We rent robots by the month to small workshops, where they are knocked, wiped down and often moved.
We need a six-axis collaborative robot arm for the trolleys and control cabinets that we already own.

1. It carries 5 kg at a reach of 912 mm, from the shoulder's axis to the last joint's axis. Most picks lie within 600 mm.
2. Every joint turns at 160°/s or more. The base turns 160° each way, the elbow 140° and the tool 320°.
3. It repeats a position within ±0.1 mm.
4. It weighs at most 27 kg, so that two people can lift it safely.
5. Its foot fits a 200 mm square post top with four M8 threads on a 160 mm circle. Two 6 mm dowels stand opposite each other on that circle, each 30° clockwise of a bolt, seen from above.
6. It runs on 48 V and 600 W in a normal cycle, through one M23 six-pole plug. The plug brings motor, enable and logic feeds, their return and a CAN pair. A stop cuts the first two feeds.
7. The tool face follows ISO 9409-1-50-4-M6. Beside it we need an M8 eight-pole socket with 24 V at 0.5 A, two inputs and two outputs.
8. It works beside people under ISO 10218-1. It stops on contact, holds its pose when power fails, can be moved without drive power, and has nothing outside that snags.
9. It is sealed to IP54 and works in air of 5 to 45 °C.
10. A depot technician can change a joint's electronics with hand tools within an hour.
11. We take 500 a year at about €9,000 each, without cabinet. The maker is a machining and assembly shop with €80,000 for tooling and four fitters, which is about 16 hours an arm.

# The design

**What full stretch asks of the shoulder**

With the tool pointing down at 912 mm, the payload makes 5 × 9.81 × 0.912 = 45 N m at the shoulder. The arm's own weight adds more. I estimate 8.3 kg for the upper arm with both its joints, centred at 0.20 m, 3.6 kg for the forearm at 0.64 m, 1.8 kg for each wrist link at 0.80 and 0.91 m, and 0.7 kg for the tool flange at 0.91 m. Together they add 75 N m. The shoulder therefore holds about 120 N m and the elbow about 52. At 600 mm, where most picks lie, the shoulder's load falls roughly in proportion, to 79 N m.

At the wrist, the tool face can stand √(113² + 98²) = 150 mm from the first wrist axis. Payload and links then make about 10 N m.

**Links side by side**

The elbow must fold by 140°. If both links lay in one plane, their centre lines would then be 40° apart. Links 89 and 62 mm wide would overlap out to (44.5 + 31) / (2 sin 20°) = 110 mm from the elbow's axis. I set the links side by side instead. The forearm passes the upper arm with some 40 mm to spare, and the elbow folds to 160°. The price is a forearm that turns through a right angle at the elbow.

The distances are 408 mm from shoulder to elbow, 391 mm to the first wrist axis and 113 mm to the last joint, which gives 912 mm.

**Two joint sizes, three of each**

Six different joints would suit the loads best, but would split 3,000 joints a year into small lots. One size throughout is simplest, but too heavy. A large gear, motor and brake weigh 2.34 kg against 0.81 kg for the small set, so three large wrist joints add 4.6 kg. That takes a 24 kg arm past 27 kg, and the shoulder past its motor. I use one large module for base, shoulder and elbow, and one small module for the wrist.

**Gears and motors**

A planetary gear with 3 arc minutes of play would let the tool move 0.8 mm at 912 mm. That rules it out, so I buy strain wave gears with crossed roller bearings. With the flexspline held still, the ratio is 101, and 3,000 rpm gives 178°/s.

The large motor gives 600 W, or 1.91 N m. Less 0.1 N m for its seals, and through a gear at 75%, that is about 137 N m, rated at 135. The shoulder needs 120. The gear's peak limit of 204 N m leaves at most 84 N m to accelerate upward at full stretch. The small joints are rated at 31 N m.

The large gear is a size 25. It allows an average of 140 N m, but its rating for full life is 87. In most poses, picks at 600 mm lie under that, and full reach lies over it. A size 32 would cure this, but it is 142 mm across instead of 110. Scaled by the cube, each 1.35 kg gear becomes 2.9 kg, and three take the arm to 28.7 kg before the housings grow. I keep size 25, but life falls with the cube of the load: steady work at full reach leaves (87 / 120)³ = 38% of it, which stays open.

**A drive that is built on the bench**

Gear, motor, brake and the motor encoder's ring are mounted on one turned 6061 frame. This cartridge slides into the housing from the output end and is screwed to a ledge from the cap end, with eight M5 in the large joints and six M4 in the small. Fitters work on an open drive, not down a casting.

A spring-applied brake sits on each motor shaft. It holds 2.5 × 101 = 252 N m at the large outputs and 61 N m at the small, about twice the worst static load or more.

Torque sensors in all six joints, at perhaps €200 each, would take 13% of the price. Two encoders in each joint and the motor current sense contact instead. This is coarser, because gear friction hides light touches.

**Cables that twist inside the joints**

Slip rings would allow endless turning, which nobody asks for. The harness runs through a tube in each joint, with a bore of 18 or 10 mm. The tube turns with the output and also carries its angle back to the second encoder. Grommets grip the wires at both ends, and three slack bows between them take up the twist. The wires lie untwisted in mid-travel. There are no hard stops: the controller alone limits the travel. An overrun could tear the harness, and ISO 10218-1 then asks for safety-rated limits, which aren't shown yet.

**Couplings that a fitter can reach**

Axial screws from inside would be hidden by the gear, and an outer bolt flange would widen every joint. At each coupling a skirt therefore slides over a spigot. A dowel clocks it, and radial countersunk screws clamp it: twenty M4, twenty M2.5 or, at the forearm, eighteen M3. A rubber band covers them.

The screws grip only after closing the play, so spigots and bores are held to js7. I estimate 370, 67 and 69 N m of grip at the loosest fit, still to be tested. The small joint's gear peaks at 54 N m and its brake holds 61, so that margin is thin; if the test falls short, the coupling needs larger screws. An arm has 178 of these screws, which costs labour.

**Castings for 500 arms**

Base, upper arm, forearm and three kinds of housing are sand cast in A356-T6. Six die-casting tools at €20,000 or more each would exceed the tooling money. The large housing's branch is also 104 mm wide inside behind an 86 mm mouth, so only a core that breaks up can come out. Seats, spigots and bores are machined afterwards.

The caps are needed 1,500 times a year in each size, which justifies two moulds in PC-ABS. Output flanges are turned from 7075, because their thin skirts bear the countersunk heads.

**Splashes, grease and heat**

Three lip seals in each joint keep grease in and splashes out. O-rings seal the couplings, and foam gaskets seal the caps and the base's cover.

A normal cycle loses about 130 W. Over 0.5 m² of skin at 10 W/m²K, the arm warms by 26 K without vents. In air of 45 °C its skin would reach 71 °C and burn a resting hand, so the controller must rest the arm on its closed brakes between moves and in long holds, before the skin reaches 51 °C, the burn threshold of ISO 13732-1 for a minute's touch. The model has no such limit yet. Large drive boards pass their heat through a pad, the encoder plate and aluminium pillars to the motor frame.

**Building and repair**

Each joint is finished on the bench with its harness in place. Base joint, shoulder joint and upper arm are then joined and set on the base, and the other joints and links follow out to the tool. Bands, caps and the base's cover come last. To change a drive board, the technician takes off three or four cap screws, the plugs, a slit grommet and three board screws. A scuffed cap comes off without opening the gear.

**Check against the brief**

1. Payload and reach: met on torque, 120 N m against 135 rated. Regular work at full reach shortens the shoulder gear's life.
2. Speed and travel: met, at 178°/s and 180°, 160° and 360° each way. The harness's twist life is to be tested.
3. Repeatability: to be tested. One step of the 20-bit output encoder is 0.005 mm at 912 mm.
4. Mass: met, 24 kg.
5. Foot: met, 177 mm across, with Ø9 holes and 6 mm reamed holes on the 160 mm circle.
6. Supply: the plug and 48 V are met. The 600 W is missed as drawn: with the model's 12.5 A in the motor feed and up to 1.6 A in the other two, the arm takes up to 677 W. The controller must keep the motor feed to 600 / 48 − 1.6 = 10.9 A in a normal cycle, and the pace that this leaves is to be tested.
7. Tool face and socket: met; the converter gives 0.6 A.
8. People: holding is met by the brakes, and no cable runs outside between base and tool flange. Without drive power, the enable feed and a key or a button under the cap free one joint at a time. A freed shoulder or elbow would let the arm fall on someone, so each drive board must close its brake again as soon as the joint speeds up, and the cabinet's key must give the logic feed too, without which the board couldn't measure speed. Neither is in the model yet: its key gives the enable feed alone. The safety-rated travel limits are missing too. Contact stops are to be tested to the standard.
9. IP54 is to be tested, as is how the caps stand knocks and cleaners. By estimate the drives stand a normal cycle in air up to 50 °C, but the skin limit slows it above 51 − 26 = 25 °C, so full pace is missed from there to 45 °C, where only 30 of the 130 W are left. The boards take 13 W at all times, so the arm can then work for (30 − 13) / (130 − 13) = 15% of the time. The 26 K are a mean over the whole arm, so the warmest joint must still be measured. By its motor, the shoulder could hold 5 kg at full reach only up to 40 °C for the winding's sake, and only up to 51 − 30 = 21 °C for the skin's, which the hold's 50 W would warm by 30 K. The controller must therefore leave long holds to the brakes, which draw nothing when closed; the shoulder's holds 252 N m against 120. The boards' 13 W then warm the skin by 26 × 13 / 130 = 2.6 K, to 48 °C in air of 45 °C, so by estimate that hold would then be met. At 5 °C stiff grease lowers the gears' efficiency, of which the shoulder needs 120 / (1.81 × 101) = 66%; this has to be worked out from the gear maker's curves.
10. Repair within an hour: to be tested.
11. Price, tooling and labour: not costed. Quotes and a timed build must settle them before release. Two shared joint sizes, sand castings, bench-built drives and the absence of torque sensors serve them.

**Next steps**

1. Release waits for tests of the brake's catch, the travel limits, the skin limit and the braked holds on a loaded arm, and for the quotes and the timed build.
2. The pace within the current limit can be tested in trials.
3. Ask the buyer how much pace is needed between 25 and 45 °C. More than the skin limit allows takes less loss or more skin, which has to be worked out and which the model doesn't have. Ask too how often the arm lifts 5 kg at full reach; if often, the shoulder needs a larger gear.
4. Before release, ask the buyer whether the cabinets already owned have a key that gives the enable and logic feeds alone, and whether their controllers can keep the current and skin limits and safety-rated travel limits, and leave long holds to the brakes. The brief doesn't say so, and points 6, 8 and 9 rest on it.

design.py (build123d, millimetres) builds the pieces and their assembly, and ends with product, the parts list, where each made piece names the folder of its shop programs. Its other words: bodies: what moves as one, the first standing still; joins: how the copies of a body hold; joints: a tree, each at 0 in the pose drawn; couples: gears, screws, belts and cables; cables: drawn only; order: each copy with the way it comes from, and how far; show: about six seconds of the product at work; stands: false if it is held, hung or bolted down; mounted: what a wall, door or bench holds; yearly: how many are made in a year; spec: the ratings, loads, sizes and flows of such a product; drives: what moves each axis; tools: tool points with their payload; unit: two parts of one bought reducer or screw; tolerances: datums, sizes and fits that matter, by piece. Part 1 of 3:

FILE: design.py
"""Six-axis collaborative arm, 5 kg payload, 912 mm reach."""

import functools
import math
from typing import NamedTuple

from build123d import *


# ---------------------------------------------------------------- axes
UPPER_ARM = 408  # J2 to J3
FOREARM = 391  # J3 to J4
FOREARM_OFFSET = 63  # elbow seam to the forearm's centre line
POSE = (3, 35, -99, 26, -83, 0)  # J1 to J6, from the arm pointing straight up
TRAVEL = (180, 90, 160, 100, 180, 360)  # each way
RATIO = 101  # a 100:1 gear whose flexspline stands still
MOTOR_RPM = 3000

# ---------------------------------------------------------------- fits and threads
LEAD = 0.5  # lead-in chamfer
EDGE = 0.3  # edge break, and lead-in on thin walls
SLIP = 0.02  # off the radius of a pilot or bonded shaft; where that is a bought part, on the radius of its bore
COUPLING_FIT = "js7"  # on the drawn size of a coupling's spigot and of its skirt's bore
FRAME_PLAY = 0.1  # off the radius of the motor frame's flange: the gear centres the frame, and the housing centres the gear
SEAT = 0.005  # on the radius of a bearing journal, k5
BEARING_PLAY = 0.01  # on the radius, where a bearing ring slides or is bonded
GAP = 0.5  # between faces that must not touch
PITCH = {2: 0.4, 2.5: 0.45, 3: 0.5, 4: 0.7, 5: 0.8, 6: 1, 8: 1}  # the M8 is the tool socket's fine thread
CLEARANCE = {2: 2.4, 2.5: 2.9, 3: 3.4, 4: 4.5, 5: 5.5, 8: 9}
HEAD = {2: 3.8, 2.5: 4.5, 3: 5.5, 4: 7, 5: 8.5}  # ISO 4762; the head is as high as the screw is thick
KEY = {2: 1.5, 2.5: 2, 3: 2.5, 4: 3, 5: 4}
BOARD = 1.6
BOARD_HOLE = 3.2
PILLAR_FLATS, PILLAR_WAY = 5.5, 6.8  # and the hole that a pillar passes
WASHER = (3, 6, 0.5)  # nylon; it clings to the thread of each cover screw and seals its head


# ---------------------------------------------------------------- couplings
# A skirt slides over a spigot up to its shoulder, and a dowel clocks it. A ring of countersunk screws squeezes it onto the spigot and draws it onto the shoulder.
# The screws clamp only once they have closed the play, which comes off the spigot's radius. They are tightened to 3.2 (M4), 1.4 (M3) and 0.8 N m (M2.5).
# An O-ring in the skirt's chamfer seals the shoulder; the black band and the thread locker seal the screws.
class LARGE_COUPLING:
    r, rim, band = 57, 2.5, 8.5
    groove_r, spigot_r, play, bore_r, length = 54.2, 50, 0.03, 43, 12
    screw, screw_length, screws, head, key = 4, 12, 20, 8, 2.5  # DIN 7991


class SMALL_COUPLING:
    r, rim, band = 41.5, 3, 6
    groove_r, spigot_r, play, bore_r, length = 39.7, 36, 0.02, 30, 10
    screw, screw_length, screws, head, key = 2.5, 8, 20, 5.6, 1.5  # ISO 10642


class FOREARM_COUPLING:
    r, rim, band = 35, 2, 7.5
    groove_r, spigot_r, play, bore_r, length = 32.5, 29, 0.03, 23, 11
    screw, screw_length, screws, head, key = 3, 8, 18, 6.72, 2  # ISO 10642


DOWEL, DOWEL_LENGTH, DOWEL_PROUD = 3, 8, 3
SUNK, DRAW = 0.1, 0.1  # how far a countersunk head lies under the surface, and its thread nearer the shoulder than its countersink
CORD, CORD_CHAMFER, CORD_Z = 1.5, 2.1, 0.6  # the O-ring is squeezed 16% and fills three quarters of its corner
BAND_GAP, SEAM_GAP = 0.2, 0.3  # a band and the housing that turns beside it each end so far short of the seam
BAND_STRETCH = 0.02  # a band is drawn free, its bore so much smaller than its groove; fitted, it stands about 1 proud


# ---------------------------------------------------------------- sockets on the drive boards
class Socket(NamedTuple):
    """A keyed socket that lies flat on a board."""

    x: float  # the middle of its mouth
    y: float
    facing: float
    height: float  # from the board to its contacts
    plug: float  # how far the mated plug stands out of the mouth
    pitch: float = 0
    side: int = 1  # -1: under the board


# Height, plug and pitch of Amass XT30 and MR30, Molex Micro-Fit 3.0, and JST ZE, GH and SH
XT30, MR30, MICRO_FIT, ZE, GH, SH = (2.6, 8, 5), (2.6, 8, 3.5), (2.5, 7.7, 3), (2.9, 3.5), (2.2, 2.5), (1.5, 2)
PEG, PEG_BACK = 3, 4.6  # the hole for a Micro-Fit socket's peg, and how far it lies behind the mouth


# ---------------------------------------------------------------- joint modules
# z runs from the housing's output end to its cap, and the branch points along +x.
class LARGE:
    name = "Large"
    output = branch = LARGE_COUPLING
    belly, top, corner = (59, 55), (54.5, 149), 15  # (r, z) on the flank of housing and cap
    axis_z, shoulder_x, root_r, blend = 66, 65, 57, 8  # the branch
    rim_z, slant = 101, 28  # the slanted parting of housing and cap
    cap_screw_r, cap_screw_angles, cap_screw_length = 50, (47, 106, 254, 313), 12
    cap_notch = 0
    port = (59.5, 124, 20)  # x, z and lean of the small screw on the neck
    cap_wall, cap_seat_z, pillar_top = 2.5, 138.5, 132.5
    room_r, ledge_r, ledge_top, neck_wall, neck_flange, chamber_r = 53.5, 45, 61, 5, 6, 52
    web_top, ring_r, ring_top, land_r = 9.5, 53, 6, 50  # output flange, wear ring and the land for the output seal
    gear_size, gear_r, gear_z, gear_top, brim = 25, 55, 22, 42, 1.5  # hat-type strain wave gear
    spline_r, flex_r, race_r = 42.5, 31.5, 43
    gear_screw, gear_screw_length, gear_screw_r, gear_screw_start = 4, 30, 51, 0
    frame_screw, frame_screw_length, frame_screw_r = 5, 16, 49
    frame_screw_angles, frame_dowel_angle = (15, 75, 135, 165, 195, 225, 285, 345), 187
    output_screw_length, output_screw_r = 12, 38.5
    wave_seal_r, wave_seal, wave_seat, shaft_z, wave_hub_r = 18, 5, 19, 23, 21
    wave_screw, wave_screw_length, wave_screw_r = 3, 10, 14.25
    flange_top, frame_r, frame_top, nose_r = 52.5, 44, 80, 27  # motor frame
    front_bearing, front_z, seal_r = (35, 47, 7), 35.5, 21  # 6807
    rear_bearing, rear_z = (30, 42, 7), 76.5  # 6806
    spring_strip, spring_free, spring_newtons = 0.7, 3, 210
    stator_r, stator_bore_r, stator_z, stack, end_turns, rotor_bore_r = 38, 24, 50, 23, 4, 18
    plate_top, plate_screw, plate_screw_length, plate_screw_r = 88, 3, 14, 41
    brake_r, brake_top, brake_screw_r, brake_screw_length = 36, 104, 32, 20
    tail_r, flat_r, shaft_bore_r = 14, 13.2, 11.5
    tube_r, tube_bore_r, tube_bearing = 11, 9, (20, 27, 4)  # 6704
    motor_ring, output_ring = (21, 27), (13, 18)  # radii of the magnetic rings
    pillar_r, board_r = 41, 45
    harness_wire, motor_wire, riser_r = 2.6, 2.2, 50  # wires, and where they rise past the board
    tube_power, tube_signal = Socket(-27, -11, 90, *XT30), Socket(3, -24, 90, *ZE)
    branch_power, branch_signal = Socket(27, -22, 0, *XT30), Socket(38, -8, 0, *ZE)
    motor_socket = Socket(-24, 22, 180, *MR30)
    watts, amps, rated, peak, brake_torque = 600, 13, 135, 204, 2.5  # rated: the motor's 1.91 N m, less 0.1 for its seals, through the gear at 75%; peak: the gear's limit
    grams = dict(outer=560, inner=330, spline=200, flex=110, wave=150, stator=520, rotor=120, brake=310, disc=35, front=29, rear=26, tube=6)


class SMALL:
    name = "Small"
    output = branch = SMALL_COUPLING
    belly, top, corner = (43.5, 42), (40, 119), 7
    axis_z, shoulder_x, root_r, blend = 53, 51, 41.5, 9
    rim_z, slant = 75, 24
    cap_screw_r, cap_screw_angles, cap_screw_length = 35, (60, 180, 300), 12
    cap_notch = 6  # each screw's recess runs so far outward, and opens as a notch in the cap's edge
    port = None
    cap_wall, cap_seat_z, pillar_top = 2, 113, 107
    room_r, ledge_r, ledge_top, neck_wall, neck_flange, chamber_r = 38.8, 30.5, 48, 4.5, 6, 37
    web_top, ring_r, ring_top, land_r = 7.5, 38.5, 5, 35
    gear_size, gear_r, gear_z, gear_top, brim = 17, 40, 16, 33, 1.2
    spline_r, flex_r, race_r = 30, 21.5, 31
    gear_screw, gear_screw_length, gear_screw_r, gear_screw_start = 3, 25, 37, 0.5
    frame_screw, frame_screw_length, frame_screw_r = 4, 12, 34.5
    frame_screw_angles, frame_dowel_angle = (30, 90, 150, 210, 270, 330), 240
    output_screw_length, output_screw_r = 8, 27
    wave_seal_r, wave_seal, wave_seat, shaft_z, wave_hub_r = 13, 4, 15.5, 18.5, 15.5
    wave_screw, wave_screw_length, wave_screw_r = 2.5, 8, 9.5
    flange_top, frame_r, frame_top, nose_r = 42, 30, 59, 20.5
    front_bearing, front_z, seal_r = (25, 37, 7), 28, 16  # 6805
    rear_bearing, rear_z = (20, 32, 7), 56  # 6804
    spring_strip, spring_free, spring_newtons = 0.4, 2.8, 80
    stator_r, stator_bore_r, stator_z, stack, end_turns, rotor_bore_r = 25, 16, 40, 13, 3, 12
    plate_top, plate_screw, plate_screw_length, plate_screw_r = 67.5, 2.5, 14, 27.5
    brake_r, brake_top, brake_screw_r, brake_screw_length = 23.5, 78.5, 20.5, 14
    tail_r, flat_r, shaft_bore_r = 9, 8.4, 7
    tube_r, tube_bore_r, tube_bearing = 6.5, 5, (12, 18, 4)  # 6701
    motor_ring, output_ring = (15.5, 21), (8.5, 13)
    pillar_r, board_r = 27, 31
    harness_wire, motor_wire, riser_r = 1.8, 1.4, 35.5
    tube_power, tube_signal = Socket(-17.5, -9, 90, *MICRO_FIT), Socket(20.5, 1.5, 180, *GH)
    branch_power, branch_signal = Socket(14, -15.5, 0, *XT30), Socket(27, 0, 0, *GH, side=-1)
    motor_socket = Socket(-14, 17, 180, *MICRO_FIT)
    watts, amps, rated, peak, brake_torque = 140, 3, 31, 54, 0.6
    grams = dict(outer=220, inner=130, spline=80, flex=45, wave=60, stator=125, rotor=32, brake=105, disc=14, front=22, rear=18, tube=3)


class WRIST(SMALL):
    """J4: the small module with a longer, slimmer branch for the forearm."""

    branch = FOREARM_COUPLING
    shoulder_x, root_r = 65, 42.5
    neck_flange, chamber_r = 14, 33


MODULES = (LARGE, LARGE, LARGE, WRIST, SMALL, SMALL)
BLEND_WRAP = 84  # degrees round the barrel, to each side, that the branch's blend reaches
GASKET, GASKET_GAP, GASKET_WIDTH = 3, 2, 3.2  # white foam, stuck to a cap's rim or round the base's window and squeezed by a third
CAP_BOSS_R, CAP_SOCKET_R, CAP_SOCKET, CAP_DRAFT = 5, 3.4, 1.5, 1
CAP_RECESS_R = 3.2
CAP_NOTCH_WALL = 1.3
SLEEVE, SLEEVE_BORE, SLEEVE_GRIP = 5, 3.2, 0.04  # brass, in each boss of a cap: it takes the screw's force
WEB_Z, WEAR_Z, PILOT = 1.5, 1, 2
GEAR_SCREWS, OUTPUT_SCREWS = 12, 16  # the gear's two screw circles
GEAR_PILOT, BRAKE_PILOT = 1.5, 1  # how deep the motor frame sits in the gear, and the brake in the bearing plate
FRAME_DOWEL, FRAME_DOWEL_LENGTH, FRAME_DOWEL_PROUD = 5, 12, 4.5
SEAL, SEAL_STEP = 4, 0.5  # the lip seals are a thin series, ordered to size; a step backs the output seal, and another spares the shaft's seal land
SPRING_GAP, SPRING_WAVES, BEARING_PROUD = 2, 4, 1.5  # wave spring, and how far the rear bearing stands out of its plate
TUBE_TAPER, TUBE_FLAT, TUBE_FLAT_WIDTH, TUBE_FLAT_ANGLE = 3, 0.2, 4.8, 90  # the lead-in for the tube's seal, and the flat for its hub
GROMMET, GROMMET_LIP, GROMMET_WEB, GROMMET_ANGLE = 6, 1.5, 0.8, -60
WAVE_SCREW_ANGLES, PLATE_SCREW_ANGLES, PLATE_DOWEL_ANGLE = (45, 135, 225, 315), (20, 110, 200, 290), 335
BRAKE_SCREW_ANGLES, PILLAR_ANGLES = (30, 150, 270), (45, 180, 270)  # the pillars stand unevenly, so encoder plate and board fit one way only
LEAD_ANGLE, LEAD_SLOT, BRAKE_LEAD_ANGLE, THERMISTOR_ANGLE = 150, 10, 245, 165  # where the leads leave motor frame and brake
HUB, HUB_DISC, RING, READ_GAP = 6, 2, 1.5, 0.5  # encoder hubs and rings; each hub is set to its read head with a feeler gauge
READ_HEAD, READ_HEAD_SCREWS, READ_HEAD_ANGLES = (9, 14, 4), 9, (120, 200)
ENCODER_PLATE, ENCODER_BOSS, SPACER, STUD = 3, 5.5, 6, 6
SIGNAL_BUNDLE, SIGNAL_WIRE, THERMISTOR_WIRE, TOOL_WIRE, BEND = 1.8, 1.4, 1, 2.4, 3.2  # a bend's radius in diameters
RIM_SOCKET = 2.5  # from a drive board's edge to the sockets under it
HARNESS_BOWS, HARNESS_BOW = 3, 2.8  # the slack in a cable tube: how often and how far the wires bow aside
THERMAL_PAD, THERMAL_PAD_AT = (30, 20, 7), (8, 26.5)  # under a large board's bridge

# ---------------------------------------------------------------- links
ARM_FLANK = ((44.3, 0), (44.8, 45), (47, 85), (51, 111), (55.4, 128))  # (r, distance from the middle)
ARM_BAND_R = (56.6, 55.4)
LINK_WALL, LINK_LEDGE, CAST_FILLET = 4.5, 8, 3
# The forearm's sections: (x, depth) at the throat, (x, depth) at the back, and the half width.
FOREARM_ROWS = (
    ((57, 0), (-57, 0), 57),
    ((57.5, 5), (-57, 15), 57),
    ((60, 13), (-49, 44), 55.5),
    ((68, 22), (-25, 75), 50),
    ((84, 29), (21, 95), 40.5),
    ((107, 32), (78, 97), 33.5),
    ((138, 32), (134, 94.5), 31.2),
    ((175, 32), (175, 94), 31),
    ((215, 32), (215, 94), 31),
    ((255, 32), (255, 94), 31),
    ((290, 32), (290, 94), 31),
    ((310, 30.7), (310, 95.3), 32.3),
    ((FOREARM - WRIST.shoulder_x, 28), (FOREARM - WRIST.shoulder_x, 98), 35),
)
FOREARM_BAND_R = (34.6, 33.5)

# ---------------------------------------------------------------- base
BASE_R, BASE_RIM, BASE_TOP, BASE_FLARE, BASE_ROUND, BASE_DRAFT = 88.5, 25, 59, 42, 2, 1.5
BOX_X, BOX_WIDTH, BOX_TOP, BOX_ROUND, BOX_BLEND = 77, 88, 47, 4, 6
BOLT_R, BOLT_ANGLES, BOLT_POCKET, BOLT_SEAT = 80, (45, 135, 225, 315), 16.5, 12  # four open pockets
PIN_ANGLES, PIN_POCKET, PIN_SEAT, PIN = (105, 285), 13, 15, 6
PLATE, PLATE_Z, PLATE_SCREWS, PLATE_CORNER = (76, 33, 1.52), 27, (68, 25), 3
WINDOW, WINDOW_CORNER = (58, 22), 5
REBATE = GASKET_WIDTH + EDGE  # round the window, for the plate's foam gasket; the plate itself seats on metal
PLATE_GASKET, PLATE_GAP = 1, 0.8  # flat rubber under both panel sockets, squeezed by a fifth
BASE_ROOM = ((79, 6), (81.5, 8.5), (81.5, 19.5), (71.5, 25), (61.5, 34.5), (54, 46), (51, 51), (LARGE_COUPLING.bore_r, 54))
BOLT_BOSS, SOCKET_WALL = 12.5, 10
BOX_WALL = 6
SOCKET_X, SOCKET_Z, SOCKET_NOTCH, SOCKET_BOSS = -76, 24, 34, 42
SOCKET_D, SOCKET_DEPTH, SOCKET_FLANGE, SOCKET_PLATE, SOCKET_SCREWS = 20, 14, 26, 2.5, 19.8  # M23 panel socket
TERMINAL, TERMINAL_X, TERMINAL_Z, TERMINAL_SCREWS = (16, 40, 14), 24, 12, 32
BASE_LOOP, BASE_LOOP_R, BASE_LOOP_BEND, BASE_LOOP_RISE = 20, 16, 12, 8  # the harness's slack: half its straights, its bends, and its rise

# ---------------------------------------------------------------- tool flange
TOOL_RING, TOOL_FACE, TOOL_BOSS_R = 29, 36, 31.5
TOOL_RECESS_R, TOOL_RECESS, TOOL_BOLT_R = 15.75, 6, 25  # ISO 9409-1-50-4-M6
TOOL_FLOOR, TOOL_BOARD_R, TOOL_PILLAR_R, TOOL_PILLAR_ANGLES = 21, 28, 24, (0, 120, 240)
TOOL_HARNESS, TOOL_HARNESS_HEIGHT, TOOL_LEAD_R = (13, 4), 7.3, 16  # the tool board's sockets, and the upright one's height with its plug
TOOL_LOOP_R = 20  # the harness's slack
TOOL_LEAD_RUN, TOOL_LEAD_TURN = 14, 45  # the slack in the tool socket's lead: how far it runs out, and at what angle to the socket
TOOL_SOCKET_ANGLE, TOOL_SOCKET_Z, TOOL_SOCKET_SEAT, TOOL_SOCKET_THREAD = 270, -11, 40, 9


# ================================================================ helpers
def sin(a):
    return math.sin(math.radians(a))


def cos(a):
    return math.cos(math.radians(a))


def polar(r, a, z=0):
    return Vector(r * cos(a), r * sin(a), z)


def evenly(count, start=0.5):
    """Angles round a circle, the first so many steps off the x axis."""
    return [(k + start) * 360 / count for k in range(count)]


def facing_up(r, angles, z):
    return [Pos(polar(r, a, z)) for a in angles]


def facing_down(r, angles, z):
    return [Pos(polar(r, a, z)) * Rot(180, 0, 0) for a in angles]


def facing_out(r, angles, z):
    return [Rot(0, 0, a) * Pos(r, 0, z) * Rot(0, 90, 0) for a in angles]


def within(frame, places):
    return [frame * place for place in places]


def corners(profile):
    """The (r, z) points of a closed profile; a third number chamfers that corner."""
    points = []
    for before, here, after in zip(profile[-1:] + profile, profile, profile[1:] + profile[:1]):
        if len(here) == 2:
            points.append(here)
            continue
        for other in (before, after):
            t = here[2] / math.dist(here[:2], other[:2])
            points.append((here[0] + t * (other[0] - here[0]), here[1] + t * (other[1] - here[1])))
    return points


def half_section(profile):
    with BuildSketch(Plane.XZ) as sketch:
        with BuildLine():
            Polyline(corners(profile), close=True)
        make_face()
    return sketch.sketch


def annulus(r0, r1, z0, z1):
    return [(r0, z0), (r1, z0), (r1, z1), (r0, z1)]


def turned(profile):
    with BuildPart() as part:
        revolve(half_section(profile), Axis.Z)
    return part.part


class Holes(NamedTuple):
    """Like holes. Each goes down the z axis of its place."""

    name: str
    places: list
    d: float
    depth: float
    kind: str = "drill"  # drill, flat (flat bottom), ream or tap
    through: bool = False
    start: float = 0  # metal that stands above the place
    sink: float = 0  # diameter of a 90 degree countersink


def hole_profile(holes):
    """A blind thread's core hole goes three pitches deeper."""
    r, top, floor = holes.d / 2, holes.start, -holes.depth
    mouth = [(r, r - holes.sink / 2), (holes.sink / 2 + SUNK, SUNK), (0, SUNK)] if holes.sink else [(r, top), (0, top)]
    if holes.kind == "tap" and not holes.through:
        pitch = PITCH[holes.d]
        return [(0, floor - 3 * pitch), (r - pitch / 2, floor - 3 * pitch), (r - pitch / 2, floor), (r, floor), *mouth]
    return [(0, floor), (r, floor), *mouth]


def drill(*groups):
    """Cuts the holes in the part that is being built."""
    for holes in groups:
        cutter = turned(hole_profile(holes))
        with Locations(*holes.places):
            add(cutter, mode=Mode.SUBTRACT)


# ================================================================ couplings
def seam(c):
    return c.rim + c.band


def radial_screws(c, r=None, draw=DRAW):
    """In a coupling's frame the shoulder is z = 0 and the spigot points up. Each head bears on the side of its countersink that lies toward the shoulder."""
    return facing_out(r or c.groove_r - SUNK + DRAW / 2, evenly(c.screws), c.rim + c.band / 2 - draw)


def on_spigot(c, z):
    return facing_up((c.spigot_r + c.bore_r) / 2, [0], c.length + z)


def spigot_profile(c):
    return [(c.bore_r, 0), (c.spigot_r - c.play, 0), (c.spigot_r - c.play, c.length, LEAD), (c.bore_r, c.length)]


def spigot_holes(c, frame=Location()):
    return [
        Holes("radial screws", within(frame, radial_screws(c, c.spigot_r)), c.screw, c.spigot_r - c.bore_r + 0.5, "tap", True),
        Holes("dowel", within(frame, on_spigot(c, 0)), DOWEL - 0.02, DOWEL_LENGTH - DOWEL_PROUD, "ream"),
    ]


def skirt_holes(c, frame=Location()):
    return [
        Holes("radial screws", within(frame, radial_screws(c, c.groove_r, 0)), CLEARANCE[c.screw], c.groove_r - c.spigot_r + 0.5, through=True, sink=c.head + 2 * SUNK),
        Holes("dowel", [frame * place * Rot(180, 0, 0) for place in on_spigot(c, GAP)], DOWEL + 0.1, DOWEL_PROUD, "flat"),
    ]


def socket_cuts(c):
    """What is machined from a link's end: the bore for the spigot, and the band's groove."""
    bore = [(0, 0), (c.spigot_r + CORD_CHAMFER, 0), (c.spigot_r, CORD_CHAMFER), (c.spigot_r, c.length + GAP), (0, c.length + GAP)]
    return turned(bore), turned(annulus(c.groove_r, c.r + 2, c.rim, seam(c)))


def band_profile(c, outer_r=None):
    foot, top = outer_r or (c.r, c.r)
    bore = round(c.groove_r * (1 - BAND_STRETCH), 1)
    return [(bore, c.rim), (foot, c.rim), (top, seam(c) - BAND_GAP), (bore, seam(c) - BAND_GAP)]


def make_large_band():
    return turned(band_profile(LARGE_COUPLING))


def make_small_band():
    return turned(band_profile(SMALL_COUPLING))


def make_arm_band():
    return turned(band_profile(LARGE_COUPLING, ARM_BAND_R))


def make_forearm_band():
    return turned(band_profile(FOREARM_COUPLING, FOREARM_BAND_R))


# ================================================================ housings and caps
def flank_r(s, z):
    arc = Edge.make_three_point_arc((s.output.r, 0), s.belly, s.top)
    return arc.arc_center.X + math.sqrt(arc.radius**2 - (z - arc.arc_center.Y) ** 2)


def branch_frame(s):
    return Pos(s.shoulder_x, 0, s.axis_z) * Rot(0, 90, 0)


def rim_plane(s, above=0):
    return Plane((0, 0, s.rim_z), x_dir=(cos(s.slant), 0, sin(s.slant)), z_dir=(-sin(s.slant), 0, cos(s.slant))).offset(above)


def barrel(s, wall=0):
    """The round body of housing and cap; with a wall, the room inside it."""
    foot, belly, top = (s.output.r - wall, 0), (s.belly[0] - wall, s.belly[1]), (s.top[0] - wall, s.top[1] - wall)
    with BuildPart() as part:
        with BuildSketch(Plane.XZ) as sketch:
            with BuildLine():
                ThreePointArc(foot, belly, top)
                Polyline(top, (0, top[1]), (0, 0), foot)
            make_face()
            fillet(sketch.vertices().group_by(Axis.Y)[-1].sort_by(Axis.X)[-1], s.corner - wall)
        revolve(axis=Axis.Z)
    return part.part.rotate(Axis.Z, 180)


def neck(s):
    """The branch: conics run from its round shoulder, over a knee, and dive flat into the barrel."""
    rows = []
    for a in range(0, 360, 10):
        z, turn = s.axis_z + (s.output.r + s.blend) * cos(a), BLEND_WRAP * sin(a)
        r = flank_r(s, z) - 0.2
        start = Vector(s.shoulder_x, s.branch.r * sin(a), s.axis_z + s.branch.r * cos(a))
        knee = Vector((r - s.root_r * sin(a) * sin(turn)) / cos(turn), s.root_r * sin(a), s.axis_z + s.root_r * cos(a))
        end = polar(r, turn, z)
        conic = [(start * (1 - t) ** 2 + knee * 4 * t * (1 - t) + end * t**2) / (1 + 2 * t * (1 - t)) for t in (k / 8 for k in range(9))]
        rows.append([*conic, Vector(0, 0.8 * end.Y, s.axis_z + 0.8 * (z - s.axis_z))])
    *loops, root = [Edge.make_spline(list(points), periodic=True, parameters=list(range(37))) for points in zip(*rows)]
    skin = Shell.make_loft([Wire([loop]) for loop in loops]).faces()
    return Solid(Shell([*skin, Face.make_surface_from_curves(loops[-1], root), Face(Wire([loops[0]])), Face(Wire([root]))])).fix()


@functools.cache
def tee(s):
    with BuildPart() as part:
        add(barrel(s))
        add(neck(s))
    return part.part


def output_seal_r(s):
    return s.gear_r + SEAL_STEP


def output_seal_top(s):
    return s.ring_top + GAP + SEAL


def housing_bore(s):
    mouth, seat = output_seal_r(s), s.gear_r + SLIP
    return [
        (0, -1), (s.belly[0], -1), (s.belly[0], SEAM_GAP), (mouth, SEAM_GAP, EDGE), (mouth, output_seal_top(s)), (seat, output_seal_top(s)), (seat, s.flange_top),
        (s.ledge_r, s.flange_top, LEAD), (s.ledge_r, s.ledge_top), (s.room_r, s.ledge_top), (s.room_r, s.top[1]), (0, s.top[1]),
    ]


def branch_room(s):
    """The cored way from the branch into the barrel. Below the ledge, the gear's seat stays closed."""
    c, middle = s.branch, Plane(branch_frame(s)).offset(-s.shoulder_x)
    with BuildPart() as chamber:
        with BuildSketch(middle):
            Circle(s.chamber_r)
        extrude(amount=s.shoulder_x - s.neck_flange)
        fillet(chamber.edges().filter_by(GeomType.CIRCLE).sort_by(Axis.X)[-1], CAST_FILLET)
        split(bisect_by=Plane.XY.offset(s.ledge_top + 2))
    with BuildPart() as part:
        with BuildSketch(middle):
            Circle(c.bore_r)
        extrude(amount=s.shoulder_x + c.length)
        Cylinder(s.gear_r + s.neck_wall, s.ledge_top + 2, align=(Align.CENTER, Align.CENTER, Align.MIN), mode=Mode.SUBTRACT)
        add(chamber.part)
    return part.part


def port_place(s):
    x, z, lean = s.port
    return Pos(x, 0, z) * Rot(0, lean, 0)


def ledge_holes(s):
    """The ledge has plain holes only. Their threads are in the motor frame, where a short tap reaches them."""
    ledge = s.ledge_top - s.flange_top
    return [
        Holes("frame screws", facing_down(s.frame_screw_r, s.frame_screw_angles, s.flange_top), CLEARANCE[s.frame_screw], ledge, through=True),
        Holes("frame dowel", facing_down(s.frame_screw_r, [s.frame_dowel_angle], s.flange_top), FRAME_DOWEL + 0.1, ledge, through=True),
        Holes("cap pillars", facing_down(s.cap_screw_r, s.cap_screw_angles, s.flange_top), PILLAR_WAY, ledge, through=True),
    ]


def port_holes(s):
    return [Holes("leak-test port", [port_place(s)], 3, 8, "tap", True, 1.5)] if s.port else []


def housing(s):
    with BuildPart() as part:
        add(tee(s))
        split(bisect_by=rim_plane(s), keep=Keep.BOTTOM)
        with Locations(branch_frame(s)):
            add(turned(spigot_profile(s.branch)))
        revolve(half_section(housing_bore(s)), Axis.Z, mode=Mode.SUBTRACT)
        add(branch_room(s), mode=Mode.SUBTRACT)
        drill(*ledge_holes(s), *spigot_holes(s.branch, branch_frame(s)), *port_holes(s))
    return part.part


def make_large_housing():
    return housing(LARGE)


def make_small_housing():
    return housing(SMALL)


def make_wrist_housing():
    return housing(WRIST)


def cap_screws(s, above=0):
    return facing_up(s.cap_screw_r, s.cap_screw_angles, s.cap_seat_z + above)


def cap_recesses(s, wall=0):
    """The floors of the screws' recesses, or of the wall round them."""
    with BuildSketch(Plane.XY.offset(s.cap_seat_z - wall)) as sketch:
        for angle in s.cap_screw_angles:
            with Locations(polar(s.cap_screw_r + s.cap_notch / 2, angle)):
                if s.cap_notch:
                    SlotCenterToCenter(s.cap_notch, 2 * (CAP_RECESS_R + wall), rotation=angle)
                else:
                    Circle(CAP_RECESS_R + wall)
    return sketch.sketch


def cap_outside(s):
    """The cap as a solid, with the recesses for its screws."""
    reach = s.top[1] + 1 - s.cap_seat_z
    with BuildPart() as part:
        add(tee(s) if s is SMALL else barrel(s))
        split(bisect_by=rim_plane(s, GASKET_GAP))
        extrude(cap_recesses(s), reach, taper=-CAP_DRAFT, mode=Mode.SUBTRACT)
    return part.part


def cap_room(s):
    """The room in the cap: round the screw bosses, each with a socket for its pillar and a hole for its sleeve."""
    foot, rise = s.pillar_top - CAP_SOCKET - s.cap_seat_z, s.top[1] - s.cap_seat_z
    seat, hole = foot + CAP_SOCKET, (SLEEVE - SLEEVE_GRIP) / 2
    with BuildPart() as part:
        add(barrel(s, s.cap_wall))
        if s.cap_notch:
            extrude(cap_recesses(s, CAP_NOTCH_WALL), rise + CAP_NOTCH_WALL, taper=-CAP_DRAFT, mode=Mode.SUBTRACT)
        with Locations(*cap_screws(s)):
            add(turned([(0, foot), (CAP_BOSS_R - 0.3, foot), (CAP_BOSS_R + 0.1, rise), (0, rise)]), mode=Mode.SUBTRACT)
            add(turned([(0, foot), (CAP_SOCKET_R, foot), (CAP_SOCKET_R - 0.05, seat), (hole, seat), (hole, 0), (0, 0)]))
    return part.part


def cap(s):
    with BuildPart() as part:
        add(cap_outside(s))
        add(cap_room(s), mode=Mode.SUBTRACT)
    return part.part


def make_large_cap():
    return cap(LARGE)


def make_small_cap():
    return cap(SMALL)


def gasket_outline(s):
    """Centre and half axes of the ellipse that lies just inside the slanted rims of both housing and cap."""
    slope = sin(s.slant) / cos(s.slant)
    high, low = (flank_r(s, s.rim_z + way * s.output.r * slope) / cos(s.slant) for way in (1, -1))
    low -= GASKET_GAP * slope
    return (high - low) / 2, (high + low) / 2 - EDGE, flank_r(s, s.rim_z) - EDGE


def cap_gasket(s):
    x, long, wide = gasket_outline(s)
    with BuildPart() as part:
        with BuildSketch():
            with Locations((x, 0)):
                Ellipse(long, wide)
                Ellipse(long - GASKET_WIDTH, wide - GASKET_WIDTH, mode=Mode.SUBTRACT)
        extrude(amount=GASKET)
    return part.part


def make_large_gasket():
    return cap_gasket(LARGE)


def make_small_gasket():
    return cap_gasket(SMALL)


# ================================================================ inside a joint: pieces that the shop makes
def tube_seat_r(s):
    return s.tube_r - 0.5


def flange_profile(s):
    c, foot = s.output, -seam(s.output)
    return [
        (tube_seat_r(s), WEB_Z, EDGE), (c.spigot_r, WEB_Z), (c.spigot_r, foot, CORD_CHAMFER), (c.r, foot, EDGE), (c.r, -c.band), (c.groove_r, -c.band),
        (c.groove_r, WEAR_Z), (s.ring_r, WEAR_Z), (s.ring_r, s.ring_top, LEAD), (s.land_r, s.ring_top), (s.land_r, s.web_top + PILOT, 2 * LEAD),
        (s.spline_r + SLIP, s.web_top + PILOT, LEAD), (s.spline_r + SLIP, s.web_top), (tube_seat_r(s), s.web_top, EDGE),
    ]


def output_screws(s):
    return facing_down(s.output_screw_r, evenly(OUTPUT_SCREWS), WEB_Z + s.gear_screw + EDGE)


def flange_holes(s):
    seats, sunk = output_screws(s), s.gear_screw + EDGE
    return [
        Holes("gear screw heads", seats, HEAD[s.gear_screw] + 0.5, 0, "flat", start=sunk),
        Holes("gear screws", seats, CLEARANCE[s.gear_screw], s.web_top - WEB_Z - sunk, through=True),
        *skirt_holes(s.output, Pos(0, 0, -seam(s.output))),
    ]


def drilled(profile, holes):
    with BuildPart() as part:
        revolve(half_section(profile), Axis.Z)
        drill(*holes)
    return part.part


def make_large_flange():
    return drilled(flange_profile(LARGE), flange_holes(LARGE))


def make_small_flange():
    return drilled(flange_profile(SMALL), flange_holes(SMALL))


def wear_ring_profile(s):
    """It floats between the flange's shoulder and the output seal, with room to swell when warm."""
    inner, outer = s.ring_r + 0.05, output_seal_r(s) - 0.25
    return [(inner, WEAR_Z, EDGE), (outer, WEAR_Z), (outer, s.ring_top, EDGE), (inner, s.ring_top)]


def make_large_wear_ring():
    return turned(wear_ring_profile(LARGE))


def make_small_wear_ring():
    return turned(wear_ring_profile(SMALL))


def ring_z(s):
    """The face on which both magnetic rings lie."""
    return s.brake_top + HUB + HUB_DISC


def encoder_z(s):
    return ring_z(s) + RING + READ_GAP + READ_HEAD[2]


def board_z(s):
    return encoder_z(s) + ENCODER_PLATE + SPACER


def tube_journal_r(s):
    return s.tube_bearing[0] / 2 - BEARING_PLAY


def tube_taper_z(s):
    return ring_z(s) - RING - GAP - TUBE_TAPER


def tube_profile(s):
    """The crossed roller bearing alone fixes the tube lengthwise: its far end slides in the tube bearing."""
    seat, journal, bore = tube_seat_r(s) - SLIP, tube_journal_r(s), s.tube_bore_r
    taper, end = tube_taper_z(s), encoder_z(s) + ENCODER_BOSS - GAP
    return [(bore, WEB_Z, EDGE), (seat, WEB_Z, EDGE), (seat, s.web_top), (s.tube_r, s.web_top), (s.tube_r, taper), (journal, taper + TUBE_TAPER), (journal, end, EDGE), (bore, end, EDGE)]


def tube_flat_r(s):
    return s.tube_bearing[0] / 2 - TUBE_FLAT


def output_hub_screw(s, r):
    return facing_out(r, [TUBE_FLAT_ANGLE], ring_z(s) + RING + 2.2)


def cable_tube(s):
    with BuildPart() as part:
        revolve(half_section(tube_profile(s)), Axis.Z)
        with Locations(*output_hub_screw(s, tube_flat_r(s))):
            Box(TUBE_FLAT_WIDTH, s.tube_r, 1, align=(Align.CENTER, Align.CENTER, Align.MIN), mode=Mode.SUBTRACT)
    return part.part


def make_large_tube():
    return cable_tube(LARGE)


def make_small_tube():
    return cable_tube(SMALL)


def race(bearing):
    """The radii of a ball bearing: bore, shoulder of the inner ring, shoulder of the outer ring, outside."""
    bore, outside = bearing[0] / 2, bearing[1] / 2
    land = 0.3 * (outside - bore)
    return bore, bore + land, outside - land, outside


def seal_z(s):
    return s.front_z - 1 - SEAL


def seal_land_r(s):
    return s.front_bearing[0] / 2 - SEAL_STEP


def gear_pilot_r(s):
    return s.race_r + 1


def gear_face_z(s):
    """Where the gear's rim lies on the motor frame's flange."""
    return s.gear_top + GEAR_PILOT


def frame_profile(s):
    bore, _, shoulder, outside = race(s.front_bearing)
    nose, floor = seal_z(s) - 1.5, s.stator_z - s.end_turns - 1
    pilot, rim, seat = gear_pilot_r(s) - BEARING_PLAY, s.gear_r - FRAME_PLAY, s.stator_r + SLIP
    return [
        (bore + 1.5, nose), (s.nose_r, nose, LEAD), (s.nose_r, s.gear_top), (pilot, s.gear_top, EDGE), (pilot, gear_face_z(s)), (rim, gear_face_z(s), EDGE), (rim, s.flange_top, LEAD),
        (s.frame_r, s.flange_top), (s.frame_r, s.frame_top, LEAD), (seat, s.frame_top, LEAD), (seat, s.stator_z), (s.stator_r - 0.8, s.stator_z),
        (s.stator_r - 0.8, floor), (outside + BEARING_PLAY, floor, LEAD), (outside + BEARING_PLAY, s.front_z), (shoulder, s.front_z), (shoulder, s.front_z - GAP), *([(s.seal_r, s.front_z - GAP)] if shoulder > s.seal_r else []),
        (s.seal_r, seal_z(s)), (bore + 1.5, seal_z(s)),
    ]


def plate_screws(s):
    return facing_up(s.plate_screw_r, PLATE_SCREW_ANGLES, s.plate_top)


def frame_screws(s):
    return facing_up(s.frame_screw_r, s.frame_screw_angles, s.ledge_top)


def frame_dowel_place(s):
    return facing_up(s.frame_screw_r, [s.frame_dowel_angle], s.flange_top + FRAME_DOWEL_PROUD - FRAME_DOWEL_LENGTH)


def on_frame_top(s, z=0):
    return facing_up(s.plate_screw_r, [PLATE_DOWEL_ANGLE], s.frame_top + z)


def frame_holes(s):
    grip, face = s.plate_screw_length - (s.plate_top - s.frame_top), gear_face_z(s)
    flange = s.flange_top - face
    return [
        Holes("gear screws", facing_down(s.gear_screw_r, evenly(GEAR_SCREWS, s.gear_screw_start), face), s.gear_screw, flange, "tap", True),
        Holes("frame screws", facing_down(s.frame_screw_r, s.frame_screw_angles, face), s.frame_screw, flange, "tap", True),
        Holes("cap pillars", facing_down(s.cap_screw_r, s.cap_screw_angles, face), 3, flange, "tap", True),
        Holes("frame dowel", facing_down(s.frame_screw_r, [s.frame_dowel_angle], face), FRAME_DOWEL - 0.02, flange, "ream", True),
        Holes("plate screws", facing_up(s.plate_screw_r, PLATE_SCREW_ANGLES, s.frame_top), s.plate_screw, grip + 1.5, "tap"),
        Holes("plate dowel", on_frame_top(s), DOWEL - 0.02, DOWEL_LENGTH - DOWEL_PROUD, "ream"),
    ]


def lead_slot_z(s):
    return s.stator_z + s.stack - 1


def motor_frame(s):
    with BuildPart() as part:
        revolve(half_section(frame_profile(s)), Axis.Z)
        drill(*frame_holes(s))
        with BuildSketch(Plane.XY.offset(lead_slot_z(s))):
            with PolarLocations(s.plate_screw_r, 1, LEAD_ANGLE):
                Rectangle(12, LEAD_SLOT)
        extrude(amount=s.frame_top - lead_slot_z(s), mode=Mode.SUBTRACT)
    return part.part


def make_large_frame():
    return motor_frame(LARGE)


def make_small_frame():
    return motor_frame(SMALL)


def brake_z(s):
    return s.plate_top - BRAKE_PILOT


def brake_hub_z(s):
    """The shaft's shoulder under the brake's hub."""
    return brake_z(s) + 1


def shaft_profile(s):
    front, collar, rear, shoulder = *race(s.front_bearing)[:2], *race(s.rear_bearing)[:2]
    land, seat, tail, end = seal_land_r(s) - BEARING_PLAY, s.rotor_bore_r - SLIP, s.tail_r - SLIP, s.brake_top + HUB
    front_top, rotor_z, rotor_top = s.front_z + s.front_bearing[2], s.stator_z - 1, s.stator_z + s.stack + 1
    return [
        (s.shaft_bore_r, s.shaft_z, EDGE), (land, s.shaft_z, LEAD), (land, s.front_z - GAP), (front + SEAT, s.front_z - GAP, EDGE),
        (front + SEAT, front_top), (collar, front_top), (collar, rotor_z), (seat, rotor_z),
        (seat, rotor_top + 1, EDGE), (min(shoulder, seat - LEAD), rotor_top + 1), (min(shoulder, seat - LEAD), s.rear_z), (rear + SEAT, s.rear_z), (rear + SEAT, brake_hub_z(s), EDGE),
        (tail, brake_hub_z(s)), (tail, end, EDGE), (s.shaft_bore_r, end, EDGE),
    ]


def wave_screws(s):
    return facing_down(s.wave_screw_r, WAVE_SCREW_ANGLES, s.wave_seat)


def shaft_holes(s):
    grip = s.wave_screw_length - (s.shaft_z - s.wave_seat)
    return [Holes("wave generator screws", facing_down(s.wave_screw_r, WAVE_SCREW_ANGLES, s.shaft_z), s.wave_screw, grip + 1.5, "tap")]


def motor_shaft(s):
    with BuildPart() as part:
        revolve(half_section(shaft_profile(s)), Axis.Z)
        drill(*shaft_holes(s))
        with Locations((-s.flat_r, 0, brake_hub_z(s))):  # the flat that drives the brake's hub
            Box(s.tail_r, 2 * s.tail_r, s.top[1], align=(Align.MAX, Align.CENTER, Align.MIN), mode=Mode.SUBTRACT)
    return part.part


def make_large_shaft():
    return motor_shaft(LARGE)


def make_small_shaft():
    return motor_shaft(SMALL)


def plate_profile(s):
    _, _, shoulder, outside = race(s.rear_bearing)
    seat, foot, floor = outside + BEARING_PLAY, s.rear_z + BEARING_PROUD, s.rear_z + s.rear_bearing[2] + SPRING_GAP
    return [
        (seat, foot, LEAD), (s.stator_r, foot, EDGE), (s.stator_r, s.frame_top), (s.frame_r, s.frame_top, EDGE), (s.frame_r, s.plate_top, EDGE),
        (s.brake_r + SLIP, s.plate_top, EDGE), (s.brake_r + SLIP, brake_z(s)), (shoulder - 1, brake_z(s), EDGE), (shoulder - 1, floor), (seat, floor),
    ]


def plate_holes(s):
    rim = s.plate_top - s.frame_top
    return [
        Holes("plate screws", plate_screws(s), CLEARANCE[s.plate_screw], rim, through=True),
        Holes("plate dowel", on_frame_top(s, rim), DOWEL + 0.1, rim, through=True),
        Holes("brake screws", facing_up(s.brake_screw_r, BRAKE_SCREW_ANGLES, brake_z(s)), s.plate_screw, brake_z(s) - s.rear_z - BEARING_PROUD, "tap", True),
        Holes("encoder pillars", facing_up(s.pillar_r, PILLAR_ANGLES, s.plate_top), 3, rim, "tap", True),
    ]


def lead_notch_r(s):
    """The centre of the notch's round end."""
    return s.stator_r + 1 + LEAD_SLOT / 2


def bearing_plate(s):
    """The motor's leads lie in the notch while the drive passes the housing's ledge."""
    with BuildPart() as part:
        revolve(half_section(plate_profile(s)), Axis.Z)
        drill(*plate_holes(s))
        with BuildSketch(Plane.XY.offset(s.frame_top)):
            with PolarLocations(lead_notch_r(s) + LEAD_SLOT / 2, 1, LEAD_ANGLE):
                SlotCenterToCenter(LEAD_SLOT, LEAD_SLOT)
        extrude(amount=s.plate_top - s.frame_top, mode=Mode.SUBTRACT)
    return part.part


def make_large_bearing_plate():
    return bearing_plate(LARGE)


def make_small_bearing_plate():
    return bearing_plate(SMALL)


def motor_hub_profile(s):
    (inner, outer), foot, top = s.motor_ring, s.brake_top + GAP, s.brake_top + HUB
    recess, lip = s.output_ring[1] + 1, ring_z(s) + RING
    return [
        (s.tail_r, foot, EDGE), (inner, foot, EDGE), (inner, top), (outer, top), (outer, ring_z(s)),
        (inner - SLIP, ring_z(s)), (inner - SLIP, lip, EDGE), (recess, lip), (recess, top), (s.tail_r, top, EDGE),
    ]


def motor_hub_screw(s, r):
    return facing_out(r, [180], s.brake_top + (HUB + GAP) / 2)


def motor_hub_holes(s):
    return [Holes("set screw", motor_hub_screw(s, s.motor_ring[0]), 3, s.motor_ring[0] - s.tail_r + 0.5, "tap", True)]


def make_large_motor_hub():
    return drilled(motor_hub_profile(LARGE), motor_hub_holes(LARGE))


def make_small_motor_hub():
    return drilled(motor_hub_profile(SMALL), motor_hub_holes(SMALL))


def output_hub_profile(s):
    (inner, outer), bore = s.output_ring, s.tube_bearing[0] / 2 + BEARING_PLAY
    foot, top = ring_z(s) - RING, encoder_z(s) - GAP
    return [(bore, foot, EDGE), (outer, foot), (outer, ring_z(s)), (inner - SLIP, ring_z(s)), (inner - SLIP, top, EDGE), (bore, top, EDGE)]


def output_hub_holes(s):
    return [Holes("set screw", output_hub_screw(s, s.output_ring[0]), 2, s.output_ring[0] - s.tube_bearing[0] / 2 + 0.5, "tap", True)]


def make_large_output_hub():
    return drilled(output_hub_profile(LARGE), output_hub_holes(LARGE))


def make_small_output_hub():
    return drilled(output_hub_profile(SMALL), output_hub_holes(SMALL))


def read_heads(s):
    """The motor's read head, then the output's: the sensor at a head's inner edge lies over its ring."""
    return [Rot(0, 0, a) * Pos(ring[0] + 1 + READ_HEAD[0] / 2, 0, encoder_z(s)) for a, ring in zip(READ_HEAD_ANGLES, (s.motor_ring, s.output_ring))]


def read_head_screws(s):
    return [head * Pos(1.5, way * READ_HEAD_SCREWS / 2, ENCODER_PLATE) for head in read_heads(s) for way in (1, -1)]


def encoder_plate_profile(s):
    _, _, shoulder, outside = race(s.tube_bearing)
    z, seat, boss = encoder_z(s), outside + BEARING_PLAY, outside + 2
    floor = z + GAP + s.tube_bearing[2]
    return [
        (seat, z, EDGE), (s.frame_r, z, EDGE), (s.frame_r, z + ENCODER_PLATE, EDGE), (boss, z + ENCODER_PLATE),
        (boss, z + ENCODER_BOSS, EDGE), (shoulder, z + ENCODER_BOSS), (shoulder, floor), (seat, floor),
    ]


def encoder_plate_holes(s):
    return [
        Holes("pillars", facing_up(s.pillar_r, PILLAR_ANGLES, encoder_z(s) + ENCODER_PLATE), BOARD_HOLE, ENCODER_PLATE, through=True),
        Holes("read head screws", read_head_screws(s), CLEARANCE[2], ENCODER_PLATE, through=True),
    ]


def make_large_encoder_plate():
    return drilled(encoder_plate_profile(LARGE), encoder_plate_holes(LARGE))


def make_small_encoder_plate():
    return drilled(encoder_plate_profile(SMALL), encoder_plate_holes(SMALL))


def round_board(r, hole_r, pillar_r, angles=PILLAR_ANGLES, pegged=()):
    with BuildPart() as part:
        with BuildSketch():
            Circle(r)
            if hole_r:
                Circle(hole_r, mode=Mode.SUBTRACT)
            with Locations(*facing_up(pillar_r, angles, 0)):
                Circle(BOARD_HOLE / 2, mode=Mode.SUBTRACT)
            for socket in pegged:
                with Locations(Vector(socket.x, socket.y) - polar(PEG_BACK, socket.facing)):
                    Circle(PEG / 2, mode=Mode.SUBTRACT)
        extrude(amount=BOARD)
    return part.part


def make_large_drive_board():
    return round_board(LARGE.board_r, LARGE.tube_bore_r, LARGE.pillar_r)


def make_small_drive_board():
    return round_board(SMALL.board_r, SMALL.tube_bore_r, SMALL.pillar_r, pegged=(SMALL.tube_power, SMALL.motor_socket))


# ================================================================ inside a joint: bought units
def roller_track(s, r):
    """The V in which the crossed rollers run, at radius r."""
    z = (s.gear_z + s.gear_top - s.brim) / 2
    return [(r, z - 3), (r + 3, z), (r, z + 3)]


def gear_screws(s):
    return facing_down(s.gear_screw_r, evenly(GEAR_SCREWS, s.gear_screw_start), s.gear_z)


def gear_holes(s):
    return [Holes("gear screws", gear_screws(s), CLEARANCE[s.gear_screw], gear_face_z(s) - s.gear_z)]


def gear_outer_ring(s):
    r, top = s.race_r + 0.1, s.gear_top - s.brim
    return drilled([(r, s.gear_z), *roller_track(s, r), (r, top), (s.gear_r, top), (s.gear_r, s.gear_z, LEAD)], gear_holes(s))


def gear_inner_ring(s):
    top = s.gear_top - s.brim - 1.5
    return turned([(s.flex_r + 2.5, s.gear_z - GAP), (s.race_r, s.gear_z - GAP), *roller_track(s, s.race_r), (s.race_r, top), (s.flex_r + 2.5, top)])


def spline_threads(s):
    return Holes("output screws", facing_down(s.output_screw_r, evenly(OUTPUT_SCREWS), s.web_top), s.gear_screw, s.gear_z - GAP - s.web_top, "tap", True)


def circular_spline(s):
    bore, top = s.flex_r + 0.4, s.gear_z - GAP
    return drilled([(bore, s.web_top), (s.spline_r, s.web_top, EDGE), (s.spline_r, top), (bore, top)], [spline_threads(s)])


def flexspline(s):
    inner, outer, brim, pilot = s.flex_r - 0.3, s.flex_r + 0.3, s.gear_top - s.brim, gear_pilot_r(s)
    profile = [(inner, s.web_top + 1), (outer, s.web_top + 1), (outer, brim + 0.4), (pilot, brim + 0.4), (pilot, brim), (s.gear_r, brim),
               (s.gear_r, gear_face_z(s), EDGE), (pilot, gear_face_z(s)), (pilot, s.gear_top - EDGE), (inner, s.gear_top - EDGE)]
    return drilled(profile, gear_holes(s))

def wave_generator(s):
    foot, cam_top, top = s.web_top + 1, s.gear_z - 1, s.shaft_z + PILOT
    pilot, seal_top = seal_land_r(s), s.web_top + 1 + s.wave_seal
    profile = [(s.wave_seal_r, foot, EDGE), (s.flex_r - 0.4, foot), (s.flex_r - 0.4, cam_top), (s.wave_hub_r, cam_top), (s.wave_hub_r, top), (pilot, top, EDGE), (pilot, s.shaft_z),
               (s.shaft_bore_r, s.shaft_z), (s.shaft_bore_r, s.wave_seat), (s.wave_seal_r - GAP, s.wave_seat), (s.wave_seal_r - GAP, seal_top), (s.wave_seal_r, seal_top)]
    return drilled(profile, [Holes("screws", wave_screws(s), CLEARANCE[s.wave_screw], s.shaft_z - s.wave_seat)])


def lip_seal(shaft_r, bore_r, width):
    """Drawn free: its rubber case is a little larger than the bore, and its lip smaller than the shaft."""
    lip, case = shaft_r - 0.3, bore_r + 0.15
    return turned([(case, 0), (case, width), (shaft_r + 0.5, width), (lip, 1.2), (lip, 0.7), (shaft_r + 1, 0.7), (shaft_r + 1.4, width - 1.2), (bore_r - 1.1, width - 1.2), (bore_r - 1.1, 0)])


def stator(s):
    r, bore, foot, top = s.stator_r, s.stator_bore_r, s.stator_z, s.stator_z + s.stack
    return turned([(bore, foot), (bore + 1.5, foot), (bore + 1.5, foot - s.end_turns, 1), (r - 1.5, foot - s.end_turns, 1), (r - 1.5, foot), (r, foot),
                   (r, top), (r - 1.5, top), (r - 1.5, top + s.end_turns, 1), (bore + 1.5, top + s.end_turns, 1), (bore + 1.5, top), (bore, top)])


def rotor(s):
    return turned(annulus(s.rotor_bore_r, s.stator_bore_r - GAP, s.stator_z - 1, s.stator_z + s.stack + 1))


def ball_track(bearing, r):
    middle = bearing[2] / 2
    return [(r, middle - 1.2), (r - 0.5, middle - 0.5), (r - 0.5, middle + 0.5), (r, middle + 1.2)]


def inner_ring(bearing):
    bore, shoulder, _, _ = race(bearing)
    return turned([(bore, 0, 0.2), (shoulder, 0), *ball_track(bearing, shoulder), (shoulder, bearing[2]), (bore, bearing[2], 0.2)])


def outer_ring(bearing):
    """With its balls and shields, which stand back from the faces."""
    (_, inner, shoulder, outside), width = race(bearing), bearing[2]
    return turned([(shoulder, 0), (outside, 0, 0.2), (outside, width, 0.2), (shoulder, width), (shoulder, width - EDGE), (inner + 0.05, width - EDGE),
                   *ball_track(bearing, inner + 0.05)[::-1], (inner + 0.05, EDGE), (shoulder, EDGE)])


def wave_spring(s):
    """Squeezed from spring_free to SPRING_GAP, it presses with spring_newtons and keeps the shaft on its front bearing against the wave generator's thrust."""
    _, _, shoulder, outside = race(s.rear_bearing)
    rise = SPRING_GAP - s.spring_strip + 0.2
    rims = [Edge.make_spline([polar(r, a, rise * sin(SPRING_WAVES * a / 2) ** 2 - 0.1) for a in range(0, 360, 15)], periodic=True, parameters=list(range(25))) for r in (shoulder - 0.8, outside - 0.2)]
    with BuildPart() as part:
        add(Solid.extrude(Face.make_surface_from_curves(*rims), (0, 0, s.spring_strip)))
    return part.part


def harness_cores(wire):
    """Colour, diameter and place along y of the harness's return, its 48 V wire and its signal bundle."""
    pitch = wire + GROMMET_WEB
    return ("black", wire, -pitch), ("red", wire, 0), ("green", SIGNAL_BUNDLE, pitch)


def grommet(s, profile):
    """It is drawn free, larger than its seat, which squeezes it onto the wires."""
    with BuildPart() as part:
        revolve(half_section(profile), Axis.Z)
        for _, d, y in harness_cores(s.harness_wire):
            with Locations((0, y)):
                Cylinder(d / 2, 3 * GROMMET, mode=Mode.SUBTRACT)
    return part.part


def tube_grommet(s):
    plug, lip = s.tube_bore_r + 0.15, s.tube_r + 1
    return grommet(s, [(0, -GROMMET_LIP), (lip, -GROMMET_LIP), (lip, 0), (plug, 0), (plug, GROMMET, LEAD), (0, GROMMET)])


def board_grommet(s):
    waist, lip, barb, top = s.tube_bore_r + 0.15, s.tube_bore_r + GROMMET_LIP, s.tube_bore_r + 0.7, BOARD + GROMMET_LIP
    return grommet(s, [(0, -GROMMET_LIP), (s.tube_bore_r - GAP, -GROMMET_LIP), (barb, -EDGE), (barb, 0), (waist, 0), (waist, BOARD), (lip, BOARD), (lip, top, LEAD), (0, top)])


def board_grommet_place(s):
    return Rot(0, 0, GROMMET_ANGLE) * Pos(0, 0, board_z(s))


def thermal_pad():
    """It leads the bridge's heat into the encoder plate, and aluminium pillars take that on to the motor frame. It is drawn squeezed"""
    with BuildPart() as part:
        Box(*THERMAL_PAD[:2], SPACER, align=(Align.CENTER, Align.CENTER, Align.MAX))
    return part.part


def brake_screws(s):
    return facing_up(s.brake_screw_r, BRAKE_SCREW_ANGLES, s.brake_top - s.plate_screw)


def brake_disc_z(s):
    return s.brake_top - 5


def brake(s):
    """Magnet, springs, armature and end plate, with the gap in which the friction disc runs."""
    bore, disc, z = s.tail_r + 3.2, s.brake_screw_r - 2.5, brake_disc_z(s)
    profile = [(bore, brake_z(s)), (s.brake_r, brake_z(s)), (s.brake_r, s.brake_top, EDGE), (bore, s.brake_top), (bore, z + 2.1), (disc, z + 2.1), (disc, z - 0.1), (bore, z - 0.1)]
    seats = brake_screws(s)
    return drilled(profile, [Holes("heads", seats, HEAD[s.plate_screw] + 0.5, 0, start=s.plate_screw), Holes("screws", seats, CLEARANCE[s.plate_screw], s.brake_top - brake_z(s))])


def brake_disc(s):
    """It slides on the shaft's flat, with GAP to spare at each end of its hub, so the armature presses it on the end plate."""
    hub, disc, foot, z = s.tail_r + 2.7, s.brake_screw_r - 3, brake_hub_z(s) + GAP, brake_disc_z(s)
    with BuildPart() as part:
        revolve(half_section([(0, foot), (hub, foot), (hub, z), (disc, z), (disc, z + 2), (hub, z + 2), (hub, s.brake_top), (0, s.brake_top)]), Axis.Z)
        with BuildSketch():
            Circle(s.tail_r)
            with Locations((-s.flat_r - SLIP, 0)):
                Rectangle(s.tail_r, 2 * s.tail_r, align=(Align.MAX, Align.CENTER), mode=Mode.SUBTRACT)
        extrude(amount=s.brake_top, mode=Mode.SUBTRACT)
    return part.part


def magnetic_ring(radii):
    return turned(annulus(*radii, 0, RING))


def read_head_threads():
    return Holes("screws", [Pos(1.5, way * READ_HEAD_SCREWS / 2, 0) for way in (1, -1)], 2, READ_HEAD[2], "tap", True)


def read_head():
    with BuildPart() as part:
        Box(*READ_HEAD, align=(Align.CENTER, Align.CENTER, Align.MAX))
        drill(read_head_threads())
    return part.part


# ================================================================ links
def arm_length():
    return UPPER_ARM - 2 * LARGE.shoulder_x


def arm_ends():
    return [Pos(0, 0, -arm_length() / 2), Pos(0, 0, arm_length() / 2) * Rot(180, 0, 0)]


def arm_body(rows, ends):
    """A waisted body: a spline through the rows to both sides of the middle, then straight through the ends."""
    with BuildPart() as part:
        with BuildSketch(Plane.XZ):
            with BuildLine():
                Spline([(r, -z) for r, z in rows[:0:-1]] + list(rows))
                Polyline(rows[-1], *ends, (0, ends[-1][1]), (0, -ends[-1][1]), *[(r, -z) for r, z in ends[::-1]], (rows[-1][0], -rows[-1][1]))
            make_face()
        revolve(axis=Axis.Z)
    return part.part


def arm_room(reach):
    c = LARGE_COUPLING
    ledge = arm_length() / 2 - c.length - GAP - LINK_LEDGE
    return arm_body([(r - LINK_WALL, z) for r, z in ARM_FLANK[:-1]], [(c.bore_r, ledge), (c.bore_r, reach)])


def arm_holes():
    return [holes for end in arm_ends() for holes in skirt_holes(LARGE_COUPLING, end)]


def make_upper_arm():
    half = arm_length() / 2
    with BuildPart() as part:
        add(arm_body(ARM_FLANK, [(LARGE_COUPLING.r, half)]))
        add(arm_room(half), mode=Mode.SUBTRACT)
        with Locations(*arm_ends()):
            add(socket_cuts(LARGE_COUPLING), mode=Mode.SUBTRACT)
        drill(*arm_holes())
    return part.part


def forearm_end():
    return Pos(FOREARM - WRIST.shoulder_x, 0, -FOREARM_OFFSET) * Rot(0, -90, 0)


def horn(rows, wall=0):
    """A loft through ellipses that fan round the elbow's throat; with a wall, the room inside it."""
    sections = []
    for (x0, depth0), (x1, depth1), half_width in rows:
        throat, back = Vector(x0, 0, -depth0), Vector(x1, 0, -depth1)
        middle, reach = (throat + back) / 2, (throat - back).normalized() * ((throat - back).length / 2 - wall)
        side = Vector(0, half_width - wall, 0)
        thirds = [
            Edge.make_spline([middle + reach * cos(a) + side * sin(a) for a in range(start, start + 121, 15)],
                             [(side * cos(a) - reach * sin(a)) * math.radians(15) for a in (start, start + 120)], parameters=list(range(9)), scale=False)
            for start in (0, 120, 240)
        ]
        sections.append(Wire(thirds))
    return Solid.make_loft(sections)
